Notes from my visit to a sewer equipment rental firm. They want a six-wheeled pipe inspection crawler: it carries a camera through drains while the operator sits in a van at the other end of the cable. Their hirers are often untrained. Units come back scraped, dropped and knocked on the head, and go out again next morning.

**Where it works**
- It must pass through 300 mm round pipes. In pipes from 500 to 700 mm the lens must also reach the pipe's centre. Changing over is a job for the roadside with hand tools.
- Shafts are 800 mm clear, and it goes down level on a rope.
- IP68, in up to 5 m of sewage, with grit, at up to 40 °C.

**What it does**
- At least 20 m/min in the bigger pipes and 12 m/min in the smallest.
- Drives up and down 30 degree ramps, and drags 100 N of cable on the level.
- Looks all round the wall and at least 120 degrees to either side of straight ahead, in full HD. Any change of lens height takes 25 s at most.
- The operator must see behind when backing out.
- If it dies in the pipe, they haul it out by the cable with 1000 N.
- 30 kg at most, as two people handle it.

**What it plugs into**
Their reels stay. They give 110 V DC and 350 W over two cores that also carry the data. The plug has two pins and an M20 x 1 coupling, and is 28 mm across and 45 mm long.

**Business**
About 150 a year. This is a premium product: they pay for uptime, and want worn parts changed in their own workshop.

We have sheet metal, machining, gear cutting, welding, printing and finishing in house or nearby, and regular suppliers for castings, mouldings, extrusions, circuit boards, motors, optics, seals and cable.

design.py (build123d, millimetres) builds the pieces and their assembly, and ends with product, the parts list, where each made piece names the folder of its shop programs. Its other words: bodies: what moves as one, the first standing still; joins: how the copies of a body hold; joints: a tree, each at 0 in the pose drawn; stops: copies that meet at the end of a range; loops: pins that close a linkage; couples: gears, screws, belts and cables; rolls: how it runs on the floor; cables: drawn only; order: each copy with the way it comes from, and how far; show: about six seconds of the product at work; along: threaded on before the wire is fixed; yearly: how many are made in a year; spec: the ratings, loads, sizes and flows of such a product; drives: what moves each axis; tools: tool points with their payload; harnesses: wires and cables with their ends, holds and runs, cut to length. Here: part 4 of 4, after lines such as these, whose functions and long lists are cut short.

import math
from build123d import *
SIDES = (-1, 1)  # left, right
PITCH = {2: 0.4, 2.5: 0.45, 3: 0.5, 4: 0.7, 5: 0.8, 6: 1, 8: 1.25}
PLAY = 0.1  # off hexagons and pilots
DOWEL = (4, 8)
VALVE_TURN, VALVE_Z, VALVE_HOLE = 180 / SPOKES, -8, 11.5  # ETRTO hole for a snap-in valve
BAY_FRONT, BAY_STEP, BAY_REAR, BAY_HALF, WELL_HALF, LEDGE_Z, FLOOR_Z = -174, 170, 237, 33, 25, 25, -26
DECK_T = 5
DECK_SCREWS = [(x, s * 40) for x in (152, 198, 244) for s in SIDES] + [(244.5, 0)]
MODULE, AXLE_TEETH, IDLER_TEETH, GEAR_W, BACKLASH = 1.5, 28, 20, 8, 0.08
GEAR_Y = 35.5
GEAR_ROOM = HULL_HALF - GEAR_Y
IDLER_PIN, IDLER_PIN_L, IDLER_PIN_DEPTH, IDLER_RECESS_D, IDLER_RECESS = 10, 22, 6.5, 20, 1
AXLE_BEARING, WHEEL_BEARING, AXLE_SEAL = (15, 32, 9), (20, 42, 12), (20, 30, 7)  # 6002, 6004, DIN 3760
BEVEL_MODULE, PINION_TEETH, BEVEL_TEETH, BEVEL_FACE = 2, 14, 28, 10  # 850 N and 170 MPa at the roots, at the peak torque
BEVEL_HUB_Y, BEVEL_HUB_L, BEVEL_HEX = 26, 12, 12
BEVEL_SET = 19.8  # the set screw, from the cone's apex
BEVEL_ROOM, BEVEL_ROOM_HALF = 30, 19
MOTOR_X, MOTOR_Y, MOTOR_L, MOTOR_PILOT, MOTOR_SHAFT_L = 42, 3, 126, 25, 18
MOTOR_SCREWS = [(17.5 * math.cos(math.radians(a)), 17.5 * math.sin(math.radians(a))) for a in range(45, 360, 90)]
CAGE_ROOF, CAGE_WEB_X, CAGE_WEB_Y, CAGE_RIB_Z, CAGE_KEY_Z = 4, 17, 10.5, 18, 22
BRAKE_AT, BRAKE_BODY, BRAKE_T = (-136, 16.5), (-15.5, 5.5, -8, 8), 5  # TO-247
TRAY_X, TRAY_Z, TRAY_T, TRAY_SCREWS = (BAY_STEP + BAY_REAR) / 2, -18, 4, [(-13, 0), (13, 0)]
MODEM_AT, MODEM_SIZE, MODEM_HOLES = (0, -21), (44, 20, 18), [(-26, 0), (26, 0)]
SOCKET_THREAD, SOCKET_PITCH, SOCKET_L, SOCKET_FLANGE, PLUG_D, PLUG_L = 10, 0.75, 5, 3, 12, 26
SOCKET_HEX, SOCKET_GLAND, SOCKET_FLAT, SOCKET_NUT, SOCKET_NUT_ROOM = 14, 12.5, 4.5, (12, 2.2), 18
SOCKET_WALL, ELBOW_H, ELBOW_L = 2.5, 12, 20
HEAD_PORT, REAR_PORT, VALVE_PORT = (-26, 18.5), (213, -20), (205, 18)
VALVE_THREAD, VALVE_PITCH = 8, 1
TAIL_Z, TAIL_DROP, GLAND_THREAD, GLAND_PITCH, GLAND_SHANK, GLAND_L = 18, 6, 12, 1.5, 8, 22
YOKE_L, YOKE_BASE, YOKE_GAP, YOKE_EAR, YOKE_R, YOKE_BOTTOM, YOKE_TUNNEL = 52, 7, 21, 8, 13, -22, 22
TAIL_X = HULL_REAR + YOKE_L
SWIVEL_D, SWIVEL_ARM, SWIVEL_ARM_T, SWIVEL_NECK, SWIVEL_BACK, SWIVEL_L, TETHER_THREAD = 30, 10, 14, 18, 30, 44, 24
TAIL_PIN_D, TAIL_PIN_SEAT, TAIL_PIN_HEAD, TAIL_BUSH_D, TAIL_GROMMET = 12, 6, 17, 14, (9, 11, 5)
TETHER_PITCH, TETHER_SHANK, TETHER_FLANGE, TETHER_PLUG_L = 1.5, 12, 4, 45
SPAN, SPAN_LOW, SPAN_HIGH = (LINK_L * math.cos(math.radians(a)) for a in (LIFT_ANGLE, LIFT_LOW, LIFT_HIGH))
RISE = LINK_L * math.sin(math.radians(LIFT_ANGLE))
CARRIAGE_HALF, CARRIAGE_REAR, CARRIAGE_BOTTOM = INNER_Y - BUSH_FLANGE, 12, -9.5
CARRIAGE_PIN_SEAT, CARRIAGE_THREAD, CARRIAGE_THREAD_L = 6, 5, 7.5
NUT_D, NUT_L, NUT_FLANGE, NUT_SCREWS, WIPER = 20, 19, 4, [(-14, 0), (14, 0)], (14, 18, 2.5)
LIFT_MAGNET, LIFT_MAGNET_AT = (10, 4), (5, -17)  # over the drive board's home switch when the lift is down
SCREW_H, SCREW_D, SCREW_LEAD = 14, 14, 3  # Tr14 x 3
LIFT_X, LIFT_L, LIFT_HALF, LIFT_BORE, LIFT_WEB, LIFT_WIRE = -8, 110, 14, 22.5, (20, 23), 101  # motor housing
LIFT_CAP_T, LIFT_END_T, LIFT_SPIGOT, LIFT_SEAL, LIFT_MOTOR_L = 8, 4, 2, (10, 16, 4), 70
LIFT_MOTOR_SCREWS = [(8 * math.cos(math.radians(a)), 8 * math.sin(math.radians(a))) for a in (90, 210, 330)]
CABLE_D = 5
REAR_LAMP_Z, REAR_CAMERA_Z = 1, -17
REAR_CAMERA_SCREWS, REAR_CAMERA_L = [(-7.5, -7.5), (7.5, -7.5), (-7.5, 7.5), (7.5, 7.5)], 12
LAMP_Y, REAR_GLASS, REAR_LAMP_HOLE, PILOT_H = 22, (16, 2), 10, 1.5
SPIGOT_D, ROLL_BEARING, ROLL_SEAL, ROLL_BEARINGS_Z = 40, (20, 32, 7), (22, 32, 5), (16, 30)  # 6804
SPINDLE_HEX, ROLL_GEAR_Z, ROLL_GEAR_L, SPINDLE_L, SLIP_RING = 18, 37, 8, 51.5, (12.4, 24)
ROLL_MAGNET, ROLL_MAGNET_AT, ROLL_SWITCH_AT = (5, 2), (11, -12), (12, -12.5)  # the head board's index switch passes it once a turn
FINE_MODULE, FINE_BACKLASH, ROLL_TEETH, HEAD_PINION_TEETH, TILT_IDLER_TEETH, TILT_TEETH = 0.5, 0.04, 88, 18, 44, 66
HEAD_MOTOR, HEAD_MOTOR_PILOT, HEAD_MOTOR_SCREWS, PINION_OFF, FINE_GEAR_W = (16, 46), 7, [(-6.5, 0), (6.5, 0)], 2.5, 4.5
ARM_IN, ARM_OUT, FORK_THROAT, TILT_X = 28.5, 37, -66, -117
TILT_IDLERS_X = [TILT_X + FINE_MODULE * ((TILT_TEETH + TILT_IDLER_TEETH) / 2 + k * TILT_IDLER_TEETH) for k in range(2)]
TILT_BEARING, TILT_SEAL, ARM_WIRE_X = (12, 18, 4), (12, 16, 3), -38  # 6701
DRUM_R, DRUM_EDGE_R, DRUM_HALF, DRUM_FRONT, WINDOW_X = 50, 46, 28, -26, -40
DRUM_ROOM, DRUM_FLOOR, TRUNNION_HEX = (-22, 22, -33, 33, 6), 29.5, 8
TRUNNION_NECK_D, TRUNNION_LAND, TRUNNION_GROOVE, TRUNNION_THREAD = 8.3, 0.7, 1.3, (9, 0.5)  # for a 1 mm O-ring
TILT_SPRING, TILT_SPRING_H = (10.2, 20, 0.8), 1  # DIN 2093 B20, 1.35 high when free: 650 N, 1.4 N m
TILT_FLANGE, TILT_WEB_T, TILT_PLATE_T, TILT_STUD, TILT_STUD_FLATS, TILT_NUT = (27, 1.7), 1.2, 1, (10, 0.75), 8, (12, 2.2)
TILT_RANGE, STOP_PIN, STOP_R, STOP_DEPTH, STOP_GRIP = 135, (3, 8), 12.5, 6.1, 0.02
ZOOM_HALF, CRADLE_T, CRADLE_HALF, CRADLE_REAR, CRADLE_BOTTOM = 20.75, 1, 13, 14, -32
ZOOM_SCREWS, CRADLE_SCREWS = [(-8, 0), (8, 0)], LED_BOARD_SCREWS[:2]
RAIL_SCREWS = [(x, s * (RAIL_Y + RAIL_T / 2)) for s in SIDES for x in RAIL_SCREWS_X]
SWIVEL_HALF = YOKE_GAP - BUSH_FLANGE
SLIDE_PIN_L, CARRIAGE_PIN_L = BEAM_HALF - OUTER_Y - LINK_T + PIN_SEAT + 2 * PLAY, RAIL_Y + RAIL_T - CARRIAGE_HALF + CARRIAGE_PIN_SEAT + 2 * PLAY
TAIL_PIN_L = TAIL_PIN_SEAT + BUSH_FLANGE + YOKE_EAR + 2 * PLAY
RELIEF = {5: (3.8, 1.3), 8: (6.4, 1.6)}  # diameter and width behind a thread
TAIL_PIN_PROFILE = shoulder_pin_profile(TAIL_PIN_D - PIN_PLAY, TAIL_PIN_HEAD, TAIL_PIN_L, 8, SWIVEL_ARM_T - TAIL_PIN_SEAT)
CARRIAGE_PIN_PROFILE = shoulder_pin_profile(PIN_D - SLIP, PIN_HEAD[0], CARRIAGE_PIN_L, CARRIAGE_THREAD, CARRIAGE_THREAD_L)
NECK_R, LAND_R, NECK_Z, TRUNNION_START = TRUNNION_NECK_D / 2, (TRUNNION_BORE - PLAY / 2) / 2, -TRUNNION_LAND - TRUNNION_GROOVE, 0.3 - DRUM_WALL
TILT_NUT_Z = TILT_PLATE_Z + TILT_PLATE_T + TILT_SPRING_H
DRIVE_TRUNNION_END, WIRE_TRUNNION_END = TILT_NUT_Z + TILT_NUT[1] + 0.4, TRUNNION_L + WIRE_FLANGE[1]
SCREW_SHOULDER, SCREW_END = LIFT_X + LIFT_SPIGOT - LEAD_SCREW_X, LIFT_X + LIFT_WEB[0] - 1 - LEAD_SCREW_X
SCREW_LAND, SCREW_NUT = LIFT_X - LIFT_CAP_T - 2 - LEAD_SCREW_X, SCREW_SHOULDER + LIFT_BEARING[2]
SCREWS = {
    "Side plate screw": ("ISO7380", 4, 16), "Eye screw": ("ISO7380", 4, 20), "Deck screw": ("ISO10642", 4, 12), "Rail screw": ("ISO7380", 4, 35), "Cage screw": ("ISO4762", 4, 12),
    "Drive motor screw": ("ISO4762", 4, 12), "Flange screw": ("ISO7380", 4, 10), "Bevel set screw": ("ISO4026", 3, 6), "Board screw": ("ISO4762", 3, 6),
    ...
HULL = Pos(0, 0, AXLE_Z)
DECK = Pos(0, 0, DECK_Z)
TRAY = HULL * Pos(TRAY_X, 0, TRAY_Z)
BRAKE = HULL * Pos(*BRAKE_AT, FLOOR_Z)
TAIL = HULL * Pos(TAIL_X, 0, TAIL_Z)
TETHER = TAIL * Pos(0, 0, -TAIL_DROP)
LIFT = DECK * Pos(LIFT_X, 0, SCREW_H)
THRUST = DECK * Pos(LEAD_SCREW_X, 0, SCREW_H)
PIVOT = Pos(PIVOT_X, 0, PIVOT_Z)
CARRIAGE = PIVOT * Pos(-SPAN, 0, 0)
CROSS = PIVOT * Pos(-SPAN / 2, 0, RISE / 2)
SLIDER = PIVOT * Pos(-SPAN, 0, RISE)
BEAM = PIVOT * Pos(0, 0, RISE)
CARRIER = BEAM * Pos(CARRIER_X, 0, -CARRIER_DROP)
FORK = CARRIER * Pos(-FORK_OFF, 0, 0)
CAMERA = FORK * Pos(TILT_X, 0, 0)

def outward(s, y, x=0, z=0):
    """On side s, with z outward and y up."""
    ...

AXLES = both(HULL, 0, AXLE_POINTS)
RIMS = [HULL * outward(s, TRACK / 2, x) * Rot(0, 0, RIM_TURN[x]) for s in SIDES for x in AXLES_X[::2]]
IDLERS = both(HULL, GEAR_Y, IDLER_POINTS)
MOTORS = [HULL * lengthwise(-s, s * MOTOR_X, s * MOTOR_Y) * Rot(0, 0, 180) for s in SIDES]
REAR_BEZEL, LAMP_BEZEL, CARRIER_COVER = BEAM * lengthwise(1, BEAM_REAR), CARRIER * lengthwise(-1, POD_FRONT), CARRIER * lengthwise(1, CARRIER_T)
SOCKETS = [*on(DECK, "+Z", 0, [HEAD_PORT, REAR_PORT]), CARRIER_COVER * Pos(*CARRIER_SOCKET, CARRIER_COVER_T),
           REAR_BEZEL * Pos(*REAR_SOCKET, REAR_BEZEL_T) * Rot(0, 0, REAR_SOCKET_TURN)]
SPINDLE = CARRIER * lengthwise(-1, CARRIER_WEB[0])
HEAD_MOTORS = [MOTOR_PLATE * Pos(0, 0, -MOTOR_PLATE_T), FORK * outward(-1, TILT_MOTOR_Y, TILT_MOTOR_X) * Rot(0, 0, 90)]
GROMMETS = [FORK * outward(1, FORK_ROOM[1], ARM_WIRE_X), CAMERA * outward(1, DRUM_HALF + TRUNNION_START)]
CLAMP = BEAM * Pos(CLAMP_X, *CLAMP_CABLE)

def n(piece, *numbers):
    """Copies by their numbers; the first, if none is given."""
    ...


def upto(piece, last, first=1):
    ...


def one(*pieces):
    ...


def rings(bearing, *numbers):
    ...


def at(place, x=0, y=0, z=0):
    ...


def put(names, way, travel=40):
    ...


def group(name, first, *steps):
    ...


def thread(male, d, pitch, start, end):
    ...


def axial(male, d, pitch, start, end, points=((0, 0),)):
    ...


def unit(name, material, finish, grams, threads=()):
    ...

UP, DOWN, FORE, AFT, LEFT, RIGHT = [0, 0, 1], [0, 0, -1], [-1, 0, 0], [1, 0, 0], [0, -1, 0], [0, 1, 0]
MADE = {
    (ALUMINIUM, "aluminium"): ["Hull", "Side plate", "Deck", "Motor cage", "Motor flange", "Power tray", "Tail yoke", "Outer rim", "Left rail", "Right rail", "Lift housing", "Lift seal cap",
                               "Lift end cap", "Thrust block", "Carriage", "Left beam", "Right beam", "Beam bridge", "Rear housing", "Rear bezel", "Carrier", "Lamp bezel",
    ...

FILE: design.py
PIECES = {name: {"folder": name.lower().replace(" ", "_"), "material": material, "finish": finish} for (material, finish), names in MADE.items() for name in names}
PIECES["Outer rim"]["inside"] = "black paint"
PIECES["Tail pin"]["threads"] = axial(True, 8, PITCH[8], -TAIL_PIN_L - RELIEF[8][1], TAIL_PIN_PROFILE[0][1])
PIECES["Carriage pin"]["threads"] = axial(True, CARRIAGE_THREAD, PITCH[CARRIAGE_THREAD], -CARRIAGE_PIN_L - RELIEF[CARRIAGE_THREAD][1], CARRIAGE_PIN_PROFILE[0][1])
PIECES["Wire trunnion"]["threads"] = axial(True, *TRUNNION_THREAD, NECK_Z, TRUNNION_START)
PIECES["Drive trunnion"]["threads"] = axial(True, *TILT_STUD, TILT_NUT_Z - TILT_SPRING_H, DRIVE_TRUNNION_END)
PIECES["Carriage"]["threads"] = [thread(False, CARRIAGE_THREAD, PITCH[CARRIAGE_THREAD], (0, s * (CARRIAGE_HALF - CARRIAGE_PIN_SEAT), 0), (0, s * NUT_D / 2, 0)) for s in SIDES]
PIECES["Tail swivel"]["threads"] = [thread(False, 8, PITCH[8], (0, s * (SWIVEL_HALF - TAIL_PIN_SEAT), 0), (0, s * (SWIVEL_HALF - SWIVEL_ARM_T), 0)) for s in SIDES]
PIECES["Camera shell"]["threads"] = [thread(False, *TRUNNION_THREAD, (0, DRUM_HALF + NECK_Z - PLAY, 0), (0, DRUM_ROOM[1], 0))]
PIECES |= {name: {"bought": f"{standard} M{d}x{length}", "finish": "stainless steel"} for name, (standard, d, length) in SCREWS.items()}
PIECES |= {f"{name} bearing {part}": {"bought": f"BEARING {number}"} for name, number in (("Axle", 6002), ("Wheel", 6004), ("Pinion", 6802), ("Roll", 6804)) for part in ("inner", "outer")}
PIECES |= {f"{name} O-ring": {"bought": f"O-ring {size} NBR 70", "material": "rubber NBR", "finish": "black rubber"} for name, size in (
    ("Side", "218 x 2"), ("Deck", "302 x 2"), ("Foot", "3.8 x 1"), ("Wire way", "8.5 x 1"), ("Socket", "10 x 1"), ("Cap", "22.5 x 1"), ("Rear", "57 x 1"), ("Lamp", "48 x 1"), ("Carrier", "73 x 1"),
    ("Spigot", "37 x 1.5"), ("Fork", "74 x 1"), ("Arm", "81 x 1"), ("Camera", "67 x 1"), ("Trunnion", "8 x 1"), ("Hub", "33 x 1.5"),
    ("Window", "41 x 1"), ("Lens", "9.5 x 1"), ("Pod", "13.5 x 1"))}
# Hull and head are each filled with nitrogen to 1 bar, and each has its pressure sensor; all lip seals open toward the gas.
PIECES |= {f"{name} seal": {"bought": "radial shaft seal {} x {} x {} FKM for 1 bar, with dirt lip".format(*size), "material": "rubber FKM", "finish": "black rubber"}
           for name, size in (("Axle", AXLE_SEAL), ("Lift", LIFT_SEAL), ("Roll", ROLL_SEAL), ("Tilt", TILT_SEAL))}
DRIVE_MOTOR = "DC motor 48 V 90 W 7300 rpm with Hall encoder and 42 mm gearhead 104:1"
LIFT_MOTOR = "DC motor 12 V 15 W 10600 rpm with encoder and 22 mm gearhead 84:1"
SMALL_MOTOR = "DC motor 12 V 2 W 8000 rpm with encoder and 16 mm gearhead 246:1"
LEAD_SCREW = "stainless lead screw Tr14x3 with machined ends, a ground seal land and flanged bronze nut"
CAPSULE = "capsule slip ring 12.4 mm, 8 ways of 2 A, for 100 Mbit Ethernet"
SOCKET_THREADS = axial(True, SOCKET_THREAD, SOCKET_PITCH, 0, -SOCKET_L) + axial(True, 9, 0.5, SOCKET_FLANGE, SOCKET_FLANGE + 5.5)
PIECES |= {
    "Tyre": unit("tubeless tyre 250 x 86 for a 110 rim, block tread", "rubber NR", "black rubber", 950),
    "Tyre valve": unit("angled snap-in tyre valve for an 11.5 hole, with cap", "rubber EPDM", "black rubber", 10),
    "Drive motor": unit(DRIVE_MOTOR, "steel", "blackened steel", 840, axial(False, 4, 0.7, 0, -10, MOTOR_SCREWS)),
    "Drive motor shaft": unit(DRIVE_MOTOR, "steel", "steel", 9),
    "Lift motor": unit(LIFT_MOTOR, "steel", "blackened steel", 130, axial(False, 2, 0.4, 0, -5, LIFT_MOTOR_SCREWS)),
    "Lift motor shaft": unit(LIFT_MOTOR, "steel", "steel", 1.5),
    "Head motor": unit(SMALL_MOTOR, "steel", "steel", 50, axial(False, 2, 0.4, 0, -5, HEAD_MOTOR_SCREWS)),
    "Head motor shaft": unit(SMALL_MOTOR, "steel", "steel", 0.5),
    "Bevel pinion": unit("case-hardened bevel gear module 2, 14 teeth, with ground journals and 8 mm D bore", "steel", "steel", 45),
    "Bevel wheel": unit("case-hardened bevel gear module 2, 28 teeth, 12 mm hexagon bore", "steel", "steel", 115, [thread(False, 3, PITCH[3], (0, 12, BEVEL_SET), (0, 6, BEVEL_SET))]),
    "Lead screw": unit(LEAD_SCREW, "stainless steel", "stainless steel", 170, axial(True, 8, 1, SCREW_NUT - 1, SCREW_END)),
    "Lead nut": unit(LEAD_SCREW, "bronze", "bronze", 42),
    "Wiper": unit("greased felt wiper ring 14 x 18 x 2.5", "felt", "grey felt", 0.1),
    "Screw bush": unit("polymer plain bush 8 x 10 x 8 for use under water", "acetal (POM)", "dark grey plastic", 0.3),
    "Lift bearing inner": unit("double-row angular contact ball bearing 30/8, 8 x 22 x 11", "steel", "steel", 6),
    "Lift bearing outer": unit("double-row angular contact ball bearing 30/8, 8 x 22 x 11", "steel", "steel", 14),
    "Lift bearing nut": {"bought": "ISO4035 M8x1"},
    "Lift magnet": {"bought": "MAGNET {}x{}".format(*LIFT_MAGNET)},
    "Roll magnet": {"bought": "MAGNET {}x{}".format(*ROLL_MAGNET)},
    "Dowel": {"bought": "ISO2338 {}x{}".format(*DOWEL), "finish": "stainless steel"},
    "Idler pin": unit(f"hardened and ground dowel pin ISO 8734 {IDLER_PIN} x {IDLER_PIN_L}", "steel", "steel", 13.5),
    "Tilt idler pin": {"bought": "ISO2338 4x10"},
    "Stop pin": {"bought": "ISO2338 {}x{}".format(*STOP_PIN)},
    "Grommet": unit("slit sleeve grommet 2.4 x 6 x 7", "rubber EPDM", "black rubber", 0.3),
    "Tail grommet": unit("sleeve grommet 9 x 11 x 5", "rubber EPDM", "black rubber", 0.2),
    "Deck grommet": unit("sleeve grommet 5 x 7 x 8", "rubber EPDM", "black rubber", 0.3),
    "Idler bearing": unit("drawn-cup needle bearing HK1010, 10 x 14 x 10", "steel", "steel", 4),
    "Nose bearing": unit("drawn-cup needle bearing HK0608, 6 x 10 x 8", "steel", "steel", 2),
    "Tail bush": unit("bronze flanged bush 12 x 14 x 9, bore E9 when pressed in", "bronze", "bronze", 4),
    "Pivot bush": unit("acetal flanged bush 8 x 10 x 6 for use under water, bore E10 when pressed in", "acetal (POM)", "dark grey plastic", 0.4),
    "Tilt bearing inner": unit("ball bearing 6701, 12 x 18 x 4", "steel", "steel", 1),
    "Tilt bearing outer": unit("ball bearing 6701, 12 x 18 x 4", "steel", "steel", 2),
    "Lock nut": unit("lock nut KM3, M17x1", "steel", "steel", 13, axial(False, 17, 1, 0, 5)),
    "Tilt clutch nut": unit("panel nut M10x0.75, 12 across flats", "stainless steel", "stainless steel", 1, axial(False, *TILT_STUD, 0, TILT_NUT[1])),
    "Roll disc spring": unit("disc spring DIN 2093 C40, 40 x 20.4 x 1, 2.3 high when free", "spring steel", "blackened steel", 7.3),
    "Tilt disc spring": unit("disc spring DIN 2093 B20, 20 x 10.2 x 0.8, 1.35 high when free", "spring steel", "blackened steel", 1.5),
    "Wheel washer": unit("heavy washer DIN 6340 M8", "stainless steel", "stainless steel", 11),
    "Trunnion washer": unit("large washer ISO 7093 M4", "stainless steel", "stainless steel", 0.8),
    "Board spacer": unit("spacer 2.7 x 5 x 6", "PA6", "white plastic", 0.1),
    "Filter spacer": unit("spacer 3.2 x 6 x 2", "PA6", "white plastic", 0.05),
    "Heat pad": unit("thermal gap pad 28 x 38 x 1.8, 3 W/m K", "silicone", "grey rubber", 5),
    "Brake resistor": unit("thick-film power resistor 22 ohm 100 W, TO-247, insulated, with leads", "alumina", "black plastic", 6),
    "Slip ring": unit(CAPSULE, "PC", "black plastic", 6),
    "Slip ring rotor": unit(CAPSULE, "PC", "black plastic", 1),
    "Converter": unit("isolated DC-DC converter 110 V to 48 V 400 W, DOSA quarter brick, negative on/off logic", "aluminium", "black plastic", 85),
    "Modem": unit("power-line modem 12 V 3 W with two Ethernet ports and a serial port", "ABS", "dark grey plastic", 28),
    "Fill valve": unit("fill valve M8x1 with cap and sealing ring", "brass", "chrome", 8, axial(True, VALVE_THREAD, VALVE_PITCH, 0, -DECK_T)),
    "Feed-through": unit("stainless cable gland M12x1.5, IP68 to 10 bar, with sealing ring", "stainless steel", "stainless steel", 18, axial(True, GLAND_THREAD, GLAND_PITCH, 0, -GLAND_SHANK)),
    "Socket nut": unit("panel nut M10x0.75, 12 across flats", "stainless steel", "stainless steel", 1, axial(False, SOCKET_THREAD, SOCKET_PITCH, 0, SOCKET_NUT[1])),
    "Socket": unit("bulkhead socket M10x0.75, 10 pins of 2 A, IP68, with sealing ring and leads", "stainless steel", "stainless steel", 6, SOCKET_THREADS),
    "Angled plug": unit("angled moulded plug, 10 pins of 2 A, IP68", "TPU", "#f0622d plastic", 8, axial(False, 9, 0.5, 0, 6)),
    "Straight plug": unit("straight moulded plug, 10 pins of 2 A, IP68", "TPU", "#f0622d plastic", 7, axial(False, 9, 0.5, 0, 6)),
    "Tether socket": unit("tether socket M24x1.5, 2 pins, 250 V 10 A, IP68, with sealing ring and potted-in PUR cable", "stainless steel", "stainless steel", 55,
                          axial(True, TETHER_THREAD, TETHER_PITCH, 0, -TETHER_SHANK) + axial(True, 20, 1, TETHER_FLANGE, TETHER_FLANGE + 12)),
    "Tether plug": unit("tether plug, 2 pins, 250 V 10 A, IP68, with aramid anchor", "stainless steel", "stainless steel", 95, axial(False, 20, 1, 0, 13)),
    "Zoom module": unit("10x zoom network camera module 1920 x 1080 in a metal case, 12 V 4 W", "aluminium", "black paint", 80, axial(False, 2, 0.4, -ZOOM_HALF, 4 - ZOOM_HALF, ZOOM_SCREWS)),
    "Rear camera": unit("network camera module 20 x 20, 12 V 1.5 W", "PC", "black plastic", 10),
    "Camera window": unit("coated sapphire window 40 x 32 x 3", "glass", "#55595e glass", 15),
    "Lamp glass": unit("glass window 16 x 2", "glass", "clear", 1),
    "Pod glass": unit("glass window 14 x 3", "glass", "clear", 1.2),
    "LED lens": unit("glass LED lens 10 x 3", "glass", "clear", 0.6),
}

# Axles are numbered from left front to right rear; the end ones carry the large wheels
AXLE_NAMES = [f"{side} {place}" for side in ("left", "right") for place in ("front", "drive", "rear")]
LARGE = {1: 1, 3: 2, 4: 3, 6: 4}
MIDDLE = {2: 1, 5: 2}
AXLE_COPY = {k: f"Axle-{LARGE[k]}" if k in LARGE else f"Drive axle-{MIDDLE[k]}" for k in range(1, 7)}


def axle_body(k):
    shared = [AXLE_COPY[k], f"Small hub-{k}", f"Small tyre-{k}", f"Axle bearing inner-{k}", f"Wheel bearing inner-{k}"]
    if k in MIDDLE:
        return shared + [f"{p}-{MIDDLE[k]}" for p in ("Bevel wheel", "Bevel set screw", "Middle wheel bolt")] + n("Wheel washer", MIDDLE[k] + 4)
    w = LARGE[k]
    return shared + [f"{p}-{w}" for p in ("Hub adapter", "Outer rim", "Inner rim", "Tyre", "Tyre valve", "Wheel washer", "Wheel bolt", "Hub cap", "Hub O-ring")] + upto("Rim screw", 4 * w, 4 * w - 3)


BODIES = {
    "hull": ["Hull-1"],
    **{name: axle_body(k) for k, name in enumerate(AXLE_NAMES, 1)},
    **{f"idler {k}": [f"Idler-{k}", f"Idler bearing-{k}"] for k in range(1, 13)},
    **{f"{side} pinion": [f"{p}-{k}" for p in ("Drive motor shaft", "Bevel pinion", "Pinion bearing inner")] for k, side in enumerate(("left", "right"), 1)},
    "tail": one("Tail swivel", "Tail grommet", "Tether socket", "Tether plug") + upto("Tail pin", 2),
    "lead screw": one("Lead screw", "Lift motor shaft", "Lift bearing inner", "Lift bearing nut"),
    "carriage": one("Carriage", "Lead nut", "Lift magnet") + upto("Wiper", 2) + upto("Nut screw", 2) + upto("Carriage pin", 2) + upto("Rail roller", 2),
    "outer links": upto("Outer link", 2) + upto("Pivot bush", 4) + upto("Slide pin", 2) + upto("Slide screw", 2) + upto("Beam roller", 2),
    "inner links": upto("Inner link", 2) + upto("Pivot bush", 8, 5) + n("Pivot pin", 3, 4) + upto("Centre screw", 2),
    "beam": [*one("Left beam", "Right beam", "Cross shaft", "Beam bridge", "Beam cover", "Clamp screw", "Rear housing", "Rear bezel", "Rear O-ring", "Rear camera", "Carrier",
                  "Lamp bezel", "Lamp O-ring", "Carrier cover", "Carrier O-ring", "Roll spindle", "Bearing spacer", "Spigot O-ring", "Roll gear", "Roll magnet", "Lock nut", "Slip ring",
                  "Roll disc spring", "Roll clutch plate", "Roll hub"),
             *[f"{p}-2" for p in ("Fill valve", "Straight plug", "Angled plug", "Socket nut", "Socket O-ring")],
             *[c for p in ("Link spacer", "Cable clamp", "Cross shaft screw", "Bridge screw", "Bracket", "Lamp board", "Roll bearing inner", "Pod glass", "Pod O-ring", "Pod reflector")
               for c in upto(p, 2)],
             *[c for p in ("Bracket screw", "Rear housing screw", "Rear bezel screw", "Rear camera screw", "Lamp board screw", "Lamp bezel screw", "Spindle screw") for c in upto(p, 4)],
             *upto("Cover screw", 8), *upto("Carrier screw", 8), *upto("Lamp glass", 3), *upto("Carrier cover screw", 6), *n("Socket", 3, 4)],
    "fork": [*one("Fork", "Roll housing", "Roll seal", "Fork O-ring", "Motor plate", "Head board", "Slip ring rotor", "Grommet", "Stop pin"),
             *[c for p in ("Roll bearing outer", "Motor plate screw", "Head motor", "Roll motor screw", "Tilt motor screw", "Tilt idler pin", "Arm cover", "Arm tip", "Arm O-ring",
                           "Tilt bearing outer", "Tilt seal") for c in upto(p, 2)],
             *upto("Fork screw", 6), *upto("Board spacer", 3), *upto("Head board screw", 3), *upto("Arm cover screw", 16), *upto("Arm tip screw", 4)],
    "camera": [*one("Camera shell", "Drive trunnion", "Wire trunnion", "Trunnion washer", "Trunnion screw", "Camera bezel", "Camera O-ring", "Camera window", "LED board",
                    "LED board screw", "Cradle", "Zoom module", "Heat pad", "Tilt wheel", "Tilt clutch plate", "Tilt disc spring", "Tilt clutch nut", "Window O-ring", "Window frame"),
               *[c for p in ("Trunnion O-ring", "Tilt bearing inner", "Cradle screw", "Zoom screw", "Frame screw") for c in upto(p, 2)],
               *[c for p in ("LED lens", "Lens O-ring", "LED reflector") for c in upto(p, 4)], *upto("Camera bezel screw", 6), "Grommet-2"],
    **{f"{axis} pinion": [f"Head motor shaft-{k}", f"Head pinion-{k}"] for k, axis in enumerate(("roll", "tilt"), 1)},
    **{f"tilt idler {k}": [f"Tilt idler-{k}"] for k in (1, 2)},
}

JOINS = [
    *[[c, "Hull-1", "press"] for c in upto("Idler pin", 12)],
    *[[f"Dowel-{k}", seat, "press"] for seat, pair in (("Hull-1", (1, 2)), ("Thrust block-1", (3, 4)), ("Lift housing-1", (5, 6))) for k in pair],
    *[[f"Idler bearing-{k}", f"Idler-{k}", "press"] for k in range(1, 13)],
    *[[f"Axle seal-{k}", f"Side plate-{(k + 2) // 3}", "press"] for k in range(1, 7)],
    *[[f"{bearing} bearing inner-{k}", AXLE_COPY[k], "press"] for k in range(1, 7) for bearing in ("Axle", "Wheel")],
    *[join for k in (1, 2) for join in ([f"Pinion bearing inner-{k}", f"Bevel pinion-{k}", "press"], [f"Nose bearing-{k}", "Motor cage-1", "press"])],
    *[[f"Small tyre-{k}", f"Small hub-{k}", "glue"] for k in range(1, 7)],
    *[[f"{a}-{k}", f"{b}-{k}", "press"] for a, b in (("Hub O-ring", "Hub cap"), ("Hub O-ring", "Outer rim"), ("Tyre valve", "Inner rim")) for k in range(1, 5)],
    ["Tail grommet-1", "Tail swivel-1", "press"],
    ["Deck grommet-1", "Deck-1", "press"], ["Grommet-1", "Fork-1", "press"], ["Grommet-2", "Wire trunnion-1", "press"], ["Stop pin-1", "Fork-1", "press"],
    *[[bush, eye, "press"] for bush, eye in zip(upto("Pivot bush", 8) + upto("Tail bush", 2), 2 * upto("Outer link", 2) + 2 * upto("Inner link", 2) + 2 * one("Tail yoke"))],
    ["Lift bearing inner-1", "Lead screw-1", "press"], ["Lift seal-1", "Lift seal cap-1", "press"], ["Screw bush-1", "Thrust block-1", "press"],
    *[[c, "Lead nut-1", "press"] for c in upto("Wiper", 2)],
    ["Lift magnet-1", "Carriage-1", "glue"], ["Roll magnet-1", "Roll hub-1", "glue"],
    *[[c, "Roll housing-1", "press"] for c in one("Roll bearing outer", "Roll seal")],
    *[[c, "Fork-1", "press"] for p in ("Tilt bearing outer", "Tilt seal", "Tilt idler pin") for c in upto(p, 2)],
    ["Heat pad-1", "Zoom module-1", "glue"],  # by its adhesive face
    *[[f"Head pinion-{k}", f"Head motor shaft-{k}", "glue"] for k in (1, 2)],  # the flat drives; retaining compound keeps it on
    ["Slip ring-1", "Roll spindle-1", "glue"], ["Slip ring rotor-1", "Head board-1", "glue"],  # silicone, which peels off for service
    *[[c, "Rear bezel-1", "glue"] for c in upto("Lamp glass", 3)],
]


def hinge(name, parent, place, axis=RIGHT, moves=None, **more):
    return {"name": name, "type": "hinge", "on": parent, "moves": moves or name, "at": at(place), "axis": axis, **more}


STROKE = [round(SPAN - SPAN_LOW, 2), round(SPAN - SPAN_HIGH, 2)]

JOINTS = [
    *[hinge(name, "hull", place * Pos(0, 0, GEAR_Y + GEAR_ROOM / 2)) for name, place in zip(AXLE_NAMES, AXLES)],
    *[hinge(f"idler {k}", "hull", place * Pos(0, 0, GEAR_ROOM / 2)) for k, place in enumerate(IDLERS, 1)],
    hinge("left pinion", "hull", MOTORS[0], AFT), hinge("right pinion", "hull", MOTORS[1], AFT),
    hinge("tail", "hull", TAIL, LEFT, range=[0, 90], holds_by="load"),  # the tether's pull swings it
    {"name": "lift", "type": "slide", "on": "hull", "moves": "carriage", "at": at(CARRIAGE), "axis": AFT, "range": STROKE},
    hinge("lead screw", "hull", THRUST, AFT),
    hinge("outer links", "hull", PIVOT), hinge("inner links", "carriage", CARRIAGE), hinge("beam", "inner links", BEAM),
    hinge("head roll", "beam", FORK, AFT, "fork"), hinge("roll pinion", "fork", HEAD_MOTORS[0], AFT),
    hinge("head tilt", "fork", CAMERA, moves="camera", range=[-TILT_RANGE, TILT_RANGE]), hinge("tilt pinion", "fork", HEAD_MOTORS[1]),
    *[hinge(f"tilt idler {k}", "fork", FORK * outward(-1, ARM_OUT + 2.5, x)) for k, x in enumerate(TILT_IDLERS_X, 1)],
]


def train(*wheels):
    """Spur gears in a row: (joint, copy, teeth), from the one that sets the pace."""
    return [{"follows": b[0], "drive": a[0], "ratio": -a[2] / b[2], "between": [b[1], a[1]]} for a, b in zip(wheels, wheels[1:])]


def side_train(middle, idlers, end):
    axles = [(AXLE_NAMES[k - 1], AXLE_COPY[k], AXLE_TEETH) for k in (middle, end)]
    return train(axles[0], *[(f"idler {k}", f"Idler-{k}", IDLER_TEETH) for k in idlers], axles[1])


COUPLES = [
    *side_train(2, (3, 2, 1), 1), *side_train(2, (4, 5, 6), 3), *side_train(5, (9, 8, 7), 4), *side_train(5, (10, 11, 12), 6),
    *[{"follows": f"{side} pinion", "drive": f"{side} drive", "ratio": -BEVEL_TEETH / PINION_TEETH, "between": [f"Bevel pinion-{k}", f"Bevel wheel-{k}"]} for k, side in enumerate(("left", "right"), 1)],
    {"follows": "lead screw", "drive": "lift", "ratio": -360 / SCREW_LEAD, "between": ["Lead screw-1", "Lead nut-1"], "unit": True},
    {"follows": "roll pinion", "drive": "head roll", "ratio": ROLL_TEETH / HEAD_PINION_TEETH, "between": ["Head pinion-1", "Roll gear-1"]},
    *train(("head tilt", "Tilt wheel-1", TILT_TEETH), *[(f"tilt idler {k}", f"Tilt idler-{k}", TILT_IDLER_TEETH) for k in (1, 2)], ("tilt pinion", "Head pinion-2", HEAD_PINION_TEETH)),
]


def axle_steps(k):
    """Both bearings are pressed on by their inner rings, on the bench."""
    way, inward = (LEFT, RIGHT) if k < 4 else (RIGHT, LEFT)
    steps = [group(f"axle {k}", AXLE_COPY[k], put(rings("Axle", k), inward), put(rings("Wheel", k), way, 50)), put(f"@axle {k}", way, 60)]
    if k in MIDDLE:
        steps += [{"put": [f"Bevel wheel-{MIDDLE[k]}"], "path": [[0, (BEVEL_HUB_L + 1) * inward[1], 0], [0, 0, 80]]}, put(f"Bevel set screw-{MIDDLE[k]}", UP)]
    return steps


def idler_steps(k):
    way = LEFT if k < 7 else RIGHT
    return [group(f"idler {k}", f"Idler-{k}", put(f"Idler bearing-{k}", way)), put(f"@idler {k}", way)]


def side_plate_steps(k, way):
    """Gears and needles are packed with grease; the seals go in last, over a sleeve on the hexagons."""
    return [group(f"side {k}", f"Side plate-{k}", put(f"Side O-ring-{k}", [-v for v in way])), put(f"@side {k}", way, 80), put(f"Lowering eye-{k}", way),
            put(upto("Side plate screw", 10 * k, 10 * k - 9) + upto("Eye screw", 2 * k, 2 * k - 1), way), put(upto("Axle seal", 3 * k, 3 * k - 2), way)]


def wheel_steps(k):
    way, inward = (LEFT, RIGHT) if k < 4 else (RIGHT, LEFT)
    steps = [group(f"small wheel {k}", f"Small hub-{k}", put(f"Small tyre-{k}", way)), put(f"@small wheel {k}", way, 60)]
    if k in MIDDLE:
        return [*steps, put(f"Wheel washer-{MIDDLE[k] + 4}", way), put(f"Middle wheel bolt-{MIDDLE[k]}", way)]
    w = LARGE[k]
    toward_hub = at(Rot(*RIMS[w - 1].orientation) * Rot(0, 0, VALVE_TURN), -8)
    return [*steps, put(f"Hub adapter-{w}", way),
            group(f"wheel {w}", f"Inner rim-{w}", {"put": [f"Tyre valve-{w}"], "path": [toward_hub, [60 * v for v in way]]}, put(f"Tyre-{w}", way, 90),
                  put(f"Outer rim-{w}", way, 70), put(upto("Rim screw", 4 * w, 4 * w - 3), inward, 60)),
            put(f"@wheel {w}", way, 60), put(f"Wheel washer-{w}", way, 60), put(f"Wheel bolt-{w}", way, 120),
            group(f"cap {w}", f"Hub cap-{w}", put(f"Hub O-ring-{w}", inward)), put(f"@cap {w}", way, 60)]


def drive_motor_steps(k, way):
    inward = [-v for v in way]
    return [put(f"Nose bearing-{k}", way), group(f"pinion {k}", f"Bevel pinion-{k}", put(rings("Pinion", k), way)),
            group(f"motor {k}", f"Motor flange-{k}", put([f"Drive motor-{k}", f"Drive motor shaft-{k}"], way), put(upto("Drive motor screw", 4 * k, 4 * k - 3), inward), put(f"@pinion {k}", inward)),
            put(f"@motor {k}", way), put(upto("Flange screw", 2 * k, 2 * k - 1), UP)]


def pane_steps(pane, seal, count):
    """Each goes in from behind, with its greased O-ring on."""
    return [step for k in range(1, count + 1) for step in (group(f"{pane} {k}", f"{pane}-{k}", put(f"{seal}-{k}", AFT)), put(f"@{pane} {k}", AFT))]


# The drive axles stand out of mesh while the drive is let down between their bevel wheels
OUT_OF_MESH = {c: [0, s * 4.4, 0] for s, (k, m) in zip(SIDES, MIDDLE.items())
               for c in [AXLE_COPY[k], f"Bevel wheel-{m}", f"Bevel set screw-{m}", *rings("Axle", k), *rings("Wheel", k)]}
ORDER = [
    {"put": ["Hull-1"]},
    put(upto("Idler pin", 6), LEFT), put(upto("Idler pin", 12, 7), RIGHT), put(upto("Dowel", 2), UP), put("Brake resistor-1", UP, 70), put("Resistor screw-1", UP, 80),
    *[step for k in range(1, 13) for step in idler_steps(k)], *[step for k in range(1, 7) for step in axle_steps(k)],
    group("drive", "Motor cage-1", *drive_motor_steps(1, FORE), *drive_motor_steps(2, AFT)),
    put("@drive", UP, 80) | {"aside": OUT_OF_MESH}, put(upto("Cage screw", 4), UP),
    *side_plate_steps(1, LEFT), *side_plate_steps(2, RIGHT),
    group("supply", "Converter-1", put(upto("Filter spacer", 4), UP), put("Filter board-1", UP)),
    put("Power tray-1", UP, 70), put(upto("Tray screw", 2), UP, 70), put("@supply", UP, 70), put("Modem-1", UP, 70), put(upto("Converter screw", 4) + upto("Modem screw", 2), UP, 70),
    put(one("Control board", "Drive board"), UP), put(upto("Board screw", 8), UP),
    put("Feed-through-1", AFT),
    group("tail", "Tail yoke-1", *[{"put": [f"Tail bush-{k}"], "path": [[0, y, 0], [40, 0, 0]]} for k, y in ((1, 10), (2, -10))],
          put("Tail swivel-1", AFT), put("Tail grommet-1", AFT), put("Tail pin-1", LEFT), put("Tail pin-2", RIGHT), put("Tether socket-1", AFT)),
    put("@tail", AFT), put(upto("Yoke screw", 4), AFT),
    group("seal cap", "Lift seal cap-1", put("Lift seal-1", FORE), put("Cap O-ring-1", AFT)),
    group("lead screw", "Lead screw-1", put("@seal cap", AFT), put(rings("Lift"), AFT), put("Lift bearing nut-1", AFT)),
    group("lead nut", "Lead nut-1", put("Wiper-1", FORE), put("Wiper-2", AFT)),
    group("carriage", "Carriage-1", put("Lift magnet-1", DOWN), put("@lead nut", AFT), put(upto("Nut screw", 2), AFT)),
    group("thrust block", "Thrust block-1", put("Screw bush-1", AFT), put(n("Dowel", 3, 4), DOWN)),
    group("lift drive", "Lift housing-1", put(n("Dowel", 5, 6), DOWN), put(one("Lift motor", "Lift motor shaft"), AFT, 110), put(upto("Lift motor screw", 3), FORE),
          put("@lead screw", FORE), put(upto("Seal cap screw", 4), FORE), put("@carriage", FORE, 60), put("@thrust block", FORE)),
    *[group(f"rail {k}", rail_copy, put(f"Rail roller-{k}", inward)) for k, rail_copy, inward in ((1, "Left rail-1", RIGHT), (2, "Right rail-1", LEFT))],
    group("deck", "Deck-1", put(upto("Foot O-ring", 4) + one("Wire way O-ring", "Socket O-ring", "Fill valve"), UP), put(upto("Socket", 2), UP), put("Socket nut-1", DOWN), put("@lift drive", UP),
          put("@rail 1", UP), put("@rail 2", UP), put(upto("Lift housing screw", 4) + upto("Rail foot screw", 4) + one("Deck grommet"), DOWN)),
    put("Deck O-ring-1", UP), put("@deck", UP, 60), put(upto("Deck screw", len(DECK_SCREWS)) + upto("Rail screw", len(RAIL_SCREWS)) + upto("Thrust block screw", 2), UP),
    put("Cap O-ring-2", AFT, 20), put("Lift end cap-1", AFT, 20), put(upto("End cap screw", 4), AFT, 20),
    *[step for k, way, inward in ((1, LEFT, RIGHT), (2, RIGHT, LEFT)) for step in (
        group(f"outer link {k}", f"Outer link-{k}", put(f"Pivot bush-{k}", way), put(f"Pivot bush-{k + 2}", inward), put(f"Slide screw-{k}", inward)),
        group(f"cross {k}", f"Inner link-{k}", put(n("Pivot bush", k + 4, k + 6), inward), put(f"@outer link {k}", way), put(f"Pivot pin-{k + 2}", way), put(f"Centre screw-{k}", inward)))],
    group("scissor", "Cross shaft-1", put("@cross 1", LEFT), put("@cross 2", RIGHT)), put("@scissor", UP),
    put("Carriage pin-1", LEFT), put("Carriage pin-2", RIGHT), *[{"put": [f"Pivot pin-{k}"], "path": [[0, y, 0], [25, 0, 0], [0, 0, 130]]} for k, y in ((1, 15), (2, -15))],
    put("Pivot screw-1", LEFT), put("Pivot screw-2", RIGHT),
    put(one("Link spacer", "Beam roller"), LEFT), put("Left beam-1", LEFT), put(one("Slide pin", "Cross shaft screw"), LEFT),
    put("Beam bridge-1", RIGHT), put("Bridge screw-1", LEFT),
    group("right beam", "Right beam-1", put("Cable clamp-1", DOWN), put("Cable clamp-2", DOWN), put("Clamp screw-1", DOWN)),
    put(["Link spacer-2", "Beam roller-2"], RIGHT), put("@right beam", RIGHT), put(["Slide pin-2", "Cross shaft screw-2", "Bridge screw-2"], RIGHT),
    group("rear bezel", "Rear bezel-1", put(upto("Lamp glass", 3) + n("Socket O-ring", 2), AFT), put("Socket-4", AFT), put("Socket nut-2", FORE), put(["Lamp board-2", "Rear camera-1"], FORE),
          put(n("Lamp board screw", 3, 4) + upto("Rear camera screw", 4), FORE)),
    put("Rear housing-1", AFT, 50), put(n("Rear housing screw", 1, 2), LEFT), put(n("Rear housing screw", 3, 4), RIGHT),
    put("Rear O-ring-1", AFT), put("@rear bezel", AFT), put(upto("Rear bezel screw", 4), AFT),
    group("zoom", "Zoom module-1", put("Heat pad-1", AFT), put("Cradle-1", DOWN), put(upto("Zoom screw", 2), DOWN)),
    group("optics", "Camera bezel-1", *pane_steps("Camera window", "Window O-ring", 1), *pane_steps("LED lens", "Lens O-ring", 4),
          put(one("Window frame") + upto("LED reflector", 4), AFT), put(upto("Frame screw", 2), AFT), put("LED board-1", AFT), put("LED board screw-1", AFT),
          put("@zoom", AFT), put(upto("Cradle screw", 2), AFT, 60)),
    group("drive trunnion", "Drive trunnion-1", *[put(c, LEFT) for c in one("Tilt wheel", "Tilt clutch plate", "Tilt disc spring", "Tilt clutch nut")], put("Trunnion O-ring-1", RIGHT)),
    group("wire trunnion", "Wire trunnion-1", put("Trunnion O-ring-2", LEFT), put("Grommet-2", LEFT)),
    group("fork", "Fork-1", {"put": ["Grommet-1"], "path": [[0, -10, 0], [60, 0, 0]]},
          {"put": ["Head motor-2", "Head motor shaft-2"], "path": [[0, 13, 0], [70, 0, 0]]}, put(upto("Tilt motor screw", 2) + upto("Tilt idler pin", 2) + one("Stop pin"), LEFT),
          put("Head pinion-2", LEFT), put("Tilt seal-1", LEFT), put("Tilt seal-2", RIGHT), put(rings("Tilt", 1), LEFT), put(rings("Tilt", 2), RIGHT),
          put("Camera shell-1", FORE, 100), put("@drive trunnion", LEFT), put("Trunnion washer-1", FORE, 50), {"put": ["Trunnion screw-1"], "path": [[0, 10, 0], [-50, 0, 0]]},
          put("@wire trunnion", RIGHT), put("Tilt idler-1", LEFT), put("Tilt idler-2", LEFT),
          put("Camera O-ring-1", FORE), put("@optics", FORE, 70), put(upto("Camera bezel screw", 6), FORE),
          put("Arm O-ring-1", LEFT), put("Arm cover-1", LEFT), put(upto("Arm cover screw", 8), LEFT),
          put("Arm O-ring-2", RIGHT), put("Arm cover-2", RIGHT), put(upto("Arm cover screw", 16, 9), RIGHT),
          put(upto("Arm tip", 2), FORE), put(upto("Arm tip screw", 4), FORE)),
    group("roll motor", "Motor plate-1", put(one("Head motor", "Head motor shaft"), FORE), put(upto("Roll motor screw", 2), AFT), put("Head pinion-1", AFT)),
    group("roll hub", "Roll hub-1", put("Roll magnet-1", FORE), put("Roll gear-1", AFT)),
    group("roll housing", "Roll housing-1", put(rings("Roll", 1), AFT), put("Bearing spacer-1", FORE), put(rings("Roll", 2), FORE), put("Roll seal-1", AFT), put("Roll spindle-1", AFT, 60),
          *[put(c, FORE) for c in ("Roll disc spring-1", "Roll clutch plate-1", "@roll hub", "Lock nut-1")],
          put(one("Slip ring", "Slip ring rotor"), FORE), put("@roll motor", FORE), put(upto("Motor plate screw", 2), FORE, 60),
          put(upto("Board spacer", 3), FORE), put("Head board-1", FORE, 60), put(upto("Head board screw", 3), FORE), put("Spigot O-ring-1", AFT),
          put("Fork O-ring-1", FORE, 70), put("@fork", FORE, 70), put(upto("Fork screw", 6), AFT)),
    group("lamps", "Lamp bezel-1", *pane_steps("Pod glass", "Pod O-ring", 2), put(upto("Pod reflector", 2), AFT), put("Lamp board-1", AFT), put(upto("Lamp board screw", 2), AFT)),
    group("carrier cover", "Carrier cover-1", put(["Socket-3", "Fill valve-2"], AFT)),
    group("head", "Carrier-1", put("Lamp O-ring-1", FORE), put("@lamps", FORE), put(upto("Lamp bezel screw", 4), FORE), put("@roll housing", FORE), put(upto("Spindle screw", 4), AFT),
          put("Carrier O-ring-1", AFT), put("@carrier cover", AFT), put(upto("Carrier cover screw", 6), AFT)),
    put("@head", FORE), put("Bracket-1", LEFT), put("Bracket-2", RIGHT),
    put(upto("Bracket screw", 2) + upto("Carrier screw", 4), LEFT), put(upto("Bracket screw", 4, 3) + upto("Carrier screw", 8, 5), RIGHT),
    put(one("Angled plug", "Straight plug"), UP, 20), put(["Straight plug-2", "Angled plug-2"], AFT, 20),
    put("Beam cover-1", UP), put(upto("Cover screw", 8), UP),
    *[step for k in (2, 5, 1, 3, 4, 6) for step in wheel_steps(k)],
    put("Tether plug-1", AFT),
]

# Supply: the tether brings 110 V DC, 3.5 A at most, and the data; fuse and stop button are on the reel and cut it, and with it all drives.
# Both cores float: neither is joined to earth or to the hull, and the converter isolates the rails from them.
# The filter board fuses the line at 5 A and taps the modem off it, ahead of two chokes and the converter.
# Rails: 48 V, 8.3 A from the converter (5.6 A with all drives at their rating, 6.7 at their peak); 12 V, 5 A from the control board; 3.3 V from a regulator on each board with a controller.
# Drive motors (48 V, 2.2 A, 2.8 at the peak) and their encoders: the drive board's two bridges, by "Left motor" and "Right motor". Its chopper burns what they give back, by "Brake".
# Each bridge limits its current to 3 A without the controller; each bridge and the chopper have a 3 A fuse.
# Lift motor (12 V, 1.5 A, limited to 2.2) and its encoder: the control board's bridge, by "Lift motor". Inclinometer and pressure sensor are on that board, the lift's home switch on the drive board.
# Over 5 degrees nose down the control board keeps the lift from rising; if the lift is up, it also stops the drive in 0.5 s and lets the motors hold the wheels.
# Roll and tilt motors (12 V, 0.2 A, limited to 0.28), their encoders, roll index, the head's pressure sensor and the camera's four 3 W LEDs (12 V, 0.9 A): the head board,
# by a 2 A fuse, "Head cable", "Carrier" and the slip ring. The tilt seeks its stop at 0.2 A, below what slips its clutch.
# Front and rear lamps (two 3 W LEDs each; 12 V, 0.45 A): switches and 1 A fuses on the control board. Both cameras: Ethernet to the modem, on twisted pairs. Boards talk by RS-485.

def socket(board, reference, **more):
    return {"board": board, "ref": reference, **more}


def terminal(copy, by, point, out, row=RIGHT, **more):
    return {"on": copy, "by": by, "at": point, "out": out, "row": row, **more}


def moulded(k, plug, point, out):
    return {"on": f"Socket-{k}", "drawn": plug, "by": "M12 10", "amps": 2, "at": point, "out": out}


def stuck(by, copy, point, along=AFT):
    return {"by": by, "on": copy, "at": point, "along": along}


def wires(a, b, size, lines, first=(1, 1)):
    """lines: (net, colour, amps), on pins in a row. PTFE wires that carry a load are thicker than the signal wires beside them."""
    def gauge(amps):
        return f"AWG{24 if amps > 2 else 26} PTFE" if amps > 1 and "PTFE" in size else size

    return [[net, f"{a}.{first[0] + k}", f"{b}.{first[1] + k}", f"{gauge(amps)} {colour}", amps] for k, (net, colour, amps) in enumerate(lines)]


def cores(lines):
    return [[net, str(k), str(k), f"{colour} 0.25 mm2" if 1 < amps < 2 else colour, amps] for k, (net, colour, amps) in enumerate(lines, 1)]


def power(net, amps):
    return [(net, "red", amps), ("GND", "black", amps)]


def ethernet_lines(name):
    return [(f"{name}_{line}", colour, 0.02) for line, colour in zip(("TXP", "TXN", "RXP", "RXN"), ("white", "orange", "yellow", "green"))]


def motor_lines(plus, minus, a, b, amps):
    return [(plus, "red", amps), (minus, "blue", amps), ("+3V3", "brown", 0.02), ("GND", "black", 0.02), (a, "yellow", 0.01), (b, "green", 0.01)]


def lamp_lines(plus, net, amps=0.45):
    return [(plus, "brown", amps), (net, "violet", amps)]


def harness(name, after, a, b, way, size, lines, cover=None, **holds):
    run = ["a", *way, "b"]
    return {"name": name, "after": after, "ends": {"a": a, "b": b}, "holds": holds, "runs": [{"via": run, "cover": cover} if cover else run], "wires": wires("a", "b", size, lines)}


def cable(name, after, a, b, way, kind, d, lines, **holds):
    return {"name": name, "after": after, "ends": {"a": a, "b": b}, "holds": holds, "runs": [["a", *way, "b"]],
            "cables": [{"kind": kind, "d": d, "colour": "orange", "from": "a", "to": "b", "cores": cores(lines)}]}


def to_head(plus="HEAD_12V"):
    return BUS + ethernet_lines("HEAD") + power(plus, 1.7)


CONTROL, DRIVER, SUPPLY, HEAD = one("Control board", "Drive board", "Filter board", "Head board")
LINE = [("+110V", "brown", 3.5), ("0V", "blue", 3.5)]
BUS = [("BUS_A", "grey", 0.02), ("BUS_B", "blue", 0.02)]
TO_FRONT, TO_REAR = lamp_lines("LAMP_12V", "FRONT_LAMP") + to_head(), power("REAR_12V", 0.15) + ethernet_lines("REAR")
PLUG_END, ROOF_Z = SOCKET_FLANGE + PLUG_L, LEDGE_Z + CAGE_ROOF
MODEM = TRAY * Pos(*MODEM_AT, TRAY_T + MODEM_SIZE[2])
SPIRAL = CAMERA * Pos(0, DRUM_HALF + WIRE_TRUNNION_END + 1.4, 0)
SPIRAL_WAY = [at(SPIRAL * Rot(0, 45 * k, 0), z=0.7 * k - 15.5) for k in range(11)]
HARNESSES = [
    cable("Tether", "Tether plug-1", {"on": "Tether socket-1", "drawn": "Tether plug-1", "by": "M23 2", "at": at(TETHER, SWIVEL_L + TETHER_FLANGE + TETHER_PLUG_L), "out": AFT},
          {"by": "open", "body": "tail", "at": at(TETHER, 272, 0, 44), "out": [-0.9, 0, -0.44]}, [], "2x0.75 orange PUR cable with aramid braid", 7, LINE,
          guard={"at": at(TETHER, 200, 0, 16), "along": [0.96, 0, 0.28], "body": "tail"}) | {"runs": [{"via": ["a", 109, "guard"], "cover": "white sleeve"}, ["guard", 78, "b"]]},
    # This cable is potted into the tether socket, and its jacket runs unbroken through the gland into the hull. The gland's cap is tightened last, through the yoke's window
    {"name": "Tail cable", "after": "@tail",
     "ends": {"a": terminal("Tether socket-1", "lead", at(TETHER, SWIVEL_L - TETHER_SHANK), FORE), "jacket": {"by": "strip", "at": at(TETHER, BAY_REAR - TAIL_X), "along": FORE},
              "b": socket(SUPPLY, "J1", out=AFT, fitted_in_place=True)},
     "holds": {"gland": {"by": "Feed-through-1", "at": at(TETHER, GLAND_L - YOKE_L - 4), "along": FORE, "after": "Yoke screw-1"}}, "runs": [["a", 70, "gland", 31, "jacket", 26, "b"]],
     "cables": [{"kind": "2x0.5 PUR robot cable 300 V", "d": CABLE_D, "colour": "orange", "from": "a", "to": "jacket", "cores": cores(LINE)}],
     "wires": wires("jacket", "b", "0.5 mm2 flex", LINE)},
    {"name": "Line tap", "after": "Feed-through-1", "ends": {"a": terminal("Modem-1", "lead", at(MODEM, 12), UP, AFT), "b": socket(SUPPLY, "J2")},
     "runs": [{"via": ["a", 62, "b"], "cover": "sleeve"}],
     "wires": [["LINE", "a.1", "b.1", "AWG22 silicone 600 V brown", 0.05], ["0V", "a.2", "b.3", "AWG22 silicone 600 V blue", 0.05]]},
    harness("48 V", "Feed-through-1", socket(SUPPLY, "J3"), socket(CONTROL, "J1"), [30], "AWG18 silicone", power("+48V", 5.6)),
    harness("Modem", "Feed-through-1", terminal("Modem-1", "lead", at(MODEM, -8), UP), socket(CONTROL, "J2"), [50], "AWG28 PTFE",
            [*ethernet_lines("REAR")[::-1], *ethernet_lines("HEAD")[::-1], ("TX", "grey", 0.01), ("RX", "blue", 0.01), *power("MODEM_12V", 0.25)], "twisted"),
    {"name": "Drive supply", "after": "Feed-through-1", "ends": {"a": socket(CONTROL, "J4"), "b": socket(DRIVER, "J1")},
     "holds": {"roof": stuck("tape", "Motor cage-1", at(HULL, 0, 4, ROOF_Z + 2.4))}, "runs": [["a", 60, "roof", 63, "b"]],
     "wires": [["+48V", "a.2", "b.1", "AWG18 silicone red", 4.4], ["GND", "a.1", "b.2", "AWG18 silicone black", 4.4]]},
    harness("Brake", "Resistor screw-1", terminal("Brake resistor-1", "lead", at(BRAKE, BRAKE_BODY[0], 0, BRAKE_T / 2), FORE), socket(DRIVER, "J5", after="Feed-through-1"),
            [105, at(HULL, -163, 21, -16), at(HULL, -164, 21, 18), at(HULL, -157, 14, 33)], "AWG22 silicone", [("BRAKE_48V", "red", 2.4), ("BRAKE", "white", 2.4)]),
    harness("Drive bus", "Feed-through-1", socket(CONTROL, "J6"), socket(DRIVER, "J2"), [63, "roof", 65], "AWG28 PTFE", [("GND", "black", 0.02), *BUS], "twisted",
            roof=stuck("tape", "Motor cage-1", at(HULL, 0, -6, ROOF_Z + 1))),
    harness("Left motor", "Feed-through-1", terminal("Drive motor-1", "lead", at(HULL, 4 - MOTOR_X - MOTOR_L, -MOTOR_Y, 20), UP), socket(DRIVER, "J3"), [34], "AWG26 PTFE",
            motor_lines("M1_L", "M2_L", "A_L", "B_L", 2.2)),
    harness("Right motor", "@drive", terminal("Drive motor-2", "lead", at(HULL, MOTOR_X + MOTOR_L - 4, MOTOR_Y - 14.2, 14.2), [0, -0.707, 0.707], AFT), socket(DRIVER, "J4", after="Feed-through-1"),
            [70, "wall", 93, at(HULL, 62, -21, 20), "roof", 73], "AWG26 PTFE", motor_lines("M1_R", "M2_R", "A_R", "B_R", 2.2),
            wall=stuck("glue", "Hull-1", at(HULL, 100, 1.5 - WELL_HALF, 19), FORE), roof=stuck("tape", "Motor cage-1", at(HULL, 10, -15, BEVEL_ROOM + 3), FORE)),
    harness("Lift motor", "Feed-through-1", terminal("Lift motor-1", "lead", at(LIFT, LIFT_WEB[1] + LIFT_MOTOR_L), AFT), socket(CONTROL, "J7", fitted_in_place=True),
            [92, at(DECK, LIFT_X + LIFT_WIRE), at(DECK, 87, -8, -11), at(DECK, 90, -22, -11), at(DECK, 99, -14, -11), at(DECK, 102, -2, -13)], "AWG28 PTFE",
            motor_lines("LIFT_P", "LIFT_N", "LIFT_A", "LIFT_B", 1.5)),
    harness("Head port", "Feed-through-1", terminal("Socket-1", "lead", at(SOCKETS[0], z=-SOCKET_L), DOWN), socket(CONTROL, "J5"),
            [112, at(DECK, -14, 22, -8.5), at(DECK, 12, 26, -9), at(DECK, 36, 12, -9), at(DECK, 48, 22, -18)], "AWG28 PTFE", TO_FRONT, "twisted"),
    harness("Rear port", "Feed-through-1", terminal("Socket-2", "lead", at(SOCKETS[1], z=-SOCKET_L), DOWN), socket(CONTROL, "J3"), [88], "AWG28 PTFE", TO_REAR + lamp_lines("REAR_12V", "REAR_LAMP"), "twisted"),
    cable("Head cable", "Straight plug-2", moulded(1, "Angled plug-1", at(SOCKETS[0], ELBOW_L, 0, SOCKET_FLANGE + ELBOW_H), AFT), moulded(3, "Straight plug-2", at(SOCKETS[2], z=PLUG_END), AFT),
          [305, at(PIVOT, -70, 18.5, 8), at(PIVOT, -35, 18.5, RISE / 2), at(BEAM, -75, 19, 2), "clamp", 136], "4x2x0.08 orange PUR robot cable for moving bends of 25 mm, screened twisted pairs, and two cores of 0.25", CABLE_D, TO_FRONT,
          clamp={"by": "Cable clamp-1", "at": at(CLAMP), "along": FORE}),
    {"name": "Rear camera", "after": "Rear camera screw-1",
     "ends": {"a": terminal("Socket-4", "lead", at(SOCKETS[3], z=-SOCKET_L), FORE), "b": terminal("Rear camera-1", "JST SH 6", at(REAR_BEZEL, 0, REAR_CAMERA_Z, -PILOT_H - REAR_CAMERA_L), FORE, UP),
              "c": socket("Lamp board-2", "J1", out=FORE)},
     "runs": [{"via": ["a", 42, at(REAR_BEZEL, -17, -18, -18), "b"], "cover": "twisted"}, ["a", 50, at(REAR_BEZEL, -18, -8, -12), at(REAR_BEZEL, -8, 0, -13), "c"]],
     "wires": wires("a", "b", "AWG30 PTFE", TO_REAR) + wires("a", "c", "AWG30 PTFE", lamp_lines("REAR_12V>+12V", "REAR_LAMP>LAMP"), (7, 1))},
    {"name": "Carrier", "after": "Spindle screw-1",
     "ends": {"a": terminal("Socket-3", "solder", at(SOCKETS[2], z=-SOCKET_L), FORE, pitch=0.8), "b": terminal("Slip ring-1", "lead", at(SPINDLE, z=SPINDLE_L - SLIP_RING[1]), AFT),
              "c": socket("Lamp board-1", "J1", out=AFT, after="Lamp board screw-1")},
     "runs": [{"via": ["a", 110, at(CARRIER, 7, 4, 46), at(CARRIER, 8, -14, 36), at(CARRIER, 11, -6, 16), at(CARRIER, 9, 0, 2), at(CARRIER), "b"], "cover": "twisted"},
              ["a", 62, at(CARRIER, 6, 8, 54), at(CARRIER, 9, -8, 54), at(CARRIER, 4, -14, 54), at(CARRIER, 0, -5, 54), "c"]],
     "wires": wires("a", "b", "AWG30 PTFE", to_head(), (3, 1)) + wires("a", "c", "AWG30 PTFE", lamp_lines("LAMP_12V>+12V", "FRONT_LAMP>LAMP"))},
    harness("Slip ring", "Head board screw-1", terminal("Slip ring rotor-1", "lead", at(SPINDLE, z=SPINDLE_L + 5), FORE), socket(HEAD, "J1"), [36], "AWG30 PTFE", to_head("HEAD_12V>+12V"), "twisted"),
    harness("Roll motor", "Head board screw-1", terminal("Head motor-1", "lead", at(HEAD_MOTORS[0], -HEAD_MOTOR[0] / 2, 0, 5 - HEAD_MOTOR[1]), LEFT, UP), socket(HEAD, "J2", keyed="label"), [45], "AWG30 PTFE",
            motor_lines("ROLL_P", "ROLL_N", "ROLL_A", "ROLL_B", 0.2)),
    harness("Tilt motor", "Head board screw-1", terminal("Head motor-2", "lead", at(HEAD_MOTORS[1], z=-HEAD_MOTOR[1]), RIGHT, UP), socket(HEAD, "J3", keyed="label"),
            [75, at(FORK, -54, 22, 14), at(FORK, -44, 17, 26)], "AWG30 PTFE", motor_lines("TILT_P", "TILT_N", "TILT_A", "TILT_B", 0.2)),
    # Between the trunnion's flange and the fork the wires lie in a spiral, which takes the tilt by winding up and down
    {"name": "Camera", "after": "@wire trunnion",
     "ends": {"a": socket(HEAD, "J4", fitted_in_place=True), "b": terminal("Zoom module-1", "JST SH 6", at(CAMERA, 18, 0, ZOOM_HALF), UP, AFT), "c": socket("LED board-1", "J1", out=AFT)},
     "holds": {"arm": {"by": "Grommet-1", "at": at(GROMMETS[0], z=3), "along": RIGHT}, "outer": stuck("glue", "Fork-1", at(CAMERA, 22, ARM_OUT + 1.4, -15.5), FORE),
               "inner": stuck("glue", "Wire trunnion-1", at(SPIRAL, 0, 0, 7), AFT), "trunnion": {"by": "Grommet-2", "at": at(GROMMETS[1], z=3), "along": LEFT},
               "drum": stuck("glue", "Camera shell-1", at(CAMERA, 0, DRUM_ROOM[1] - 1.5, 16), UP)},
     "runs": [{"via": ["a", 52, at(FORK, ARM_WIRE_X - 3, 14, -10), "arm", 62, at(FORK, -48, ARM_OUT + 3, -8), "outer", 130, *SPIRAL_WAY, "inner",
                       34, at(SPIRAL, 7, 2, 3), at(SPIRAL, 3, 2, 0), at(CAMERA, 0, 34), "trunnion", 20, "drum", 45, at(CAMERA, 10, 10, 30), "b"], "cover": "twisted"},
              ["drum", 72, at(CAMERA, -2, 14, 29), at(CAMERA, -9, 6, 28), at(CAMERA, -14, 16, 26), at(CAMERA, -13, 19, 10), "c"]],
     "wires": [*wires("a", "b", "AWG30 flex", power("ZOOM_12V", 0.35) + ethernet_lines("HEAD")[::-1]), *wires("a", "c", "AWG28 flex", lamp_lines("LED_12V>+12V", "LED", 0.9), (7, 1))]},
]

# The rear camera's retractile cord is bought with its two moulded plugs: four twisted pairs, pin to pin from "Rear port" to "Rear camera".
COIL_R, COIL_PITCH, COIL_QUARTERS = 16, 9, 13
COIL = DECK * Pos(REAR_PORT[0] + 7, REAR_PORT[1] - COIL_R - 6, PLUG_END + 15)  # beside and below the rear camera's view
COILED_CORD = {"d": CABLE_D, "finish": "#f0782d plastic", "through": [
    ["hull", at(SOCKETS[1], z=PLUG_END), UP],
    *[["hull" if k < 7 else "beam", at(COIL * Rot(0, 0, -90 * k), COIL_R, 0, k * COIL_PITCH / 4), at(Rot(0, 0, -90 * k), 0, -1, 0.09)] for k in range(COIL_QUARTERS + 1) if k != 7],
    ["beam", at(SOCKETS[3], ELBOW_L, 0, SOCKET_FLANGE + ELBOW_H), at(Rot(*SOCKETS[3].orientation), -1)]]}

product = {
    "name": "Six-wheeled pipe inspection crawler",
    "yearly": 150,
    "pieces": PIECES,
    "bodies": BODIES,
    "joins": JOINS,
    "joints": JOINTS,
    "loops": [{"between": ["inner links", "outer links"], "at": at(CROSS), "axis": RIGHT},
              {"between": ["beam", "outer links"], "type": "slot", "at": at(SLIDER), "axis": RIGHT, "along": AFT}],
    "couples": COUPLES,
    "stops": [{"joint": "lift", "at": STROKE[0], "between": ["Carriage-1", "Thrust block-1"]}, {"joint": "lift", "at": STROKE[1], "between": ["Rail roller-1", "Left rail-1"]},
              *[{"joint": "head tilt", "at": s * TILT_RANGE, "between": ["Drive trunnion-1", "Stop pin-1"]} for s in SIDES],
              *[{"joint": "tail", "at": end, "between": ["Tail swivel-1", "Tail yoke-1"]} for end in (0, 90)]],
    "rolls": {"along": FORE, "wheels": [["left front", "Tyre-1"], ["left rear", "Tyre-2"]], "driven_by": "left front"},
    # Lift: 13.5 mN m x 84 at 70% on the screw gives 540 N with a friction of 0.15, and 370 N dry and dirty, with 0.25; at its lowest it asks 310 N.
    # Head: 2.4 mN m x 246 at 55%, then 88:18 to roll and 66:18 to tilt. The lead screw locks itself; the other axes have no brake.
    "drives": [
        *[{"joint": f"{side} drive", "by": [f"Drive motor-{k}", f"Drive motor shaft-{k}"], "rated": 15, "peak": 20, "speed": 210} for k, side in enumerate(("left", "right"), 1)],
        {"joint": "lift", "by": one("Lift motor", "Lift motor shaft"), "rated": 360, "peak": 600, "speed": 6},
        {"joint": "head roll", "by": one("Head motor", "Head motor shaft"), "rated": 1.3, "peak": 2, "speed": 40},
        {"joint": "head tilt", "by": ["Head motor-2", "Head motor shaft-2"], "rated": 0.9, "peak": 1.4, "speed": 45},
    ],
    "tools": [{"on": "Camera window-1", "at": at(CAMERA, WINDOW_X), "payload_kg": 0}],
    "harnesses": HARNESSES,
    "cables": [COILED_CORD],
    "order": ORDER,
    "show": [
        {"move": {"left drive": -180, "right drive": -180}, "seconds": 1.5},
        {"light": True, "move": {"lift": 95}, "seconds": 1.5},
        {"move": {"head tilt": 90}, "seconds": 0.8},
        {"move": {"head roll": 360}, "seconds": 2, "steady": True},
        {"move": {"head tilt": 0, "lift": 0}, "seconds": 1.2},
    ],
    "spec": {"grams": 25000, "volts": 110, "watts": 350, "ip": 68,
             "loads": [{"on": "Tether plug-1", "newtons": 1000, "way": AFT, "at": at(TETHER, SWIVEL_L + TETHER_FLANGE)}, {"in": "Hull-1", "bar": 1}]},
}
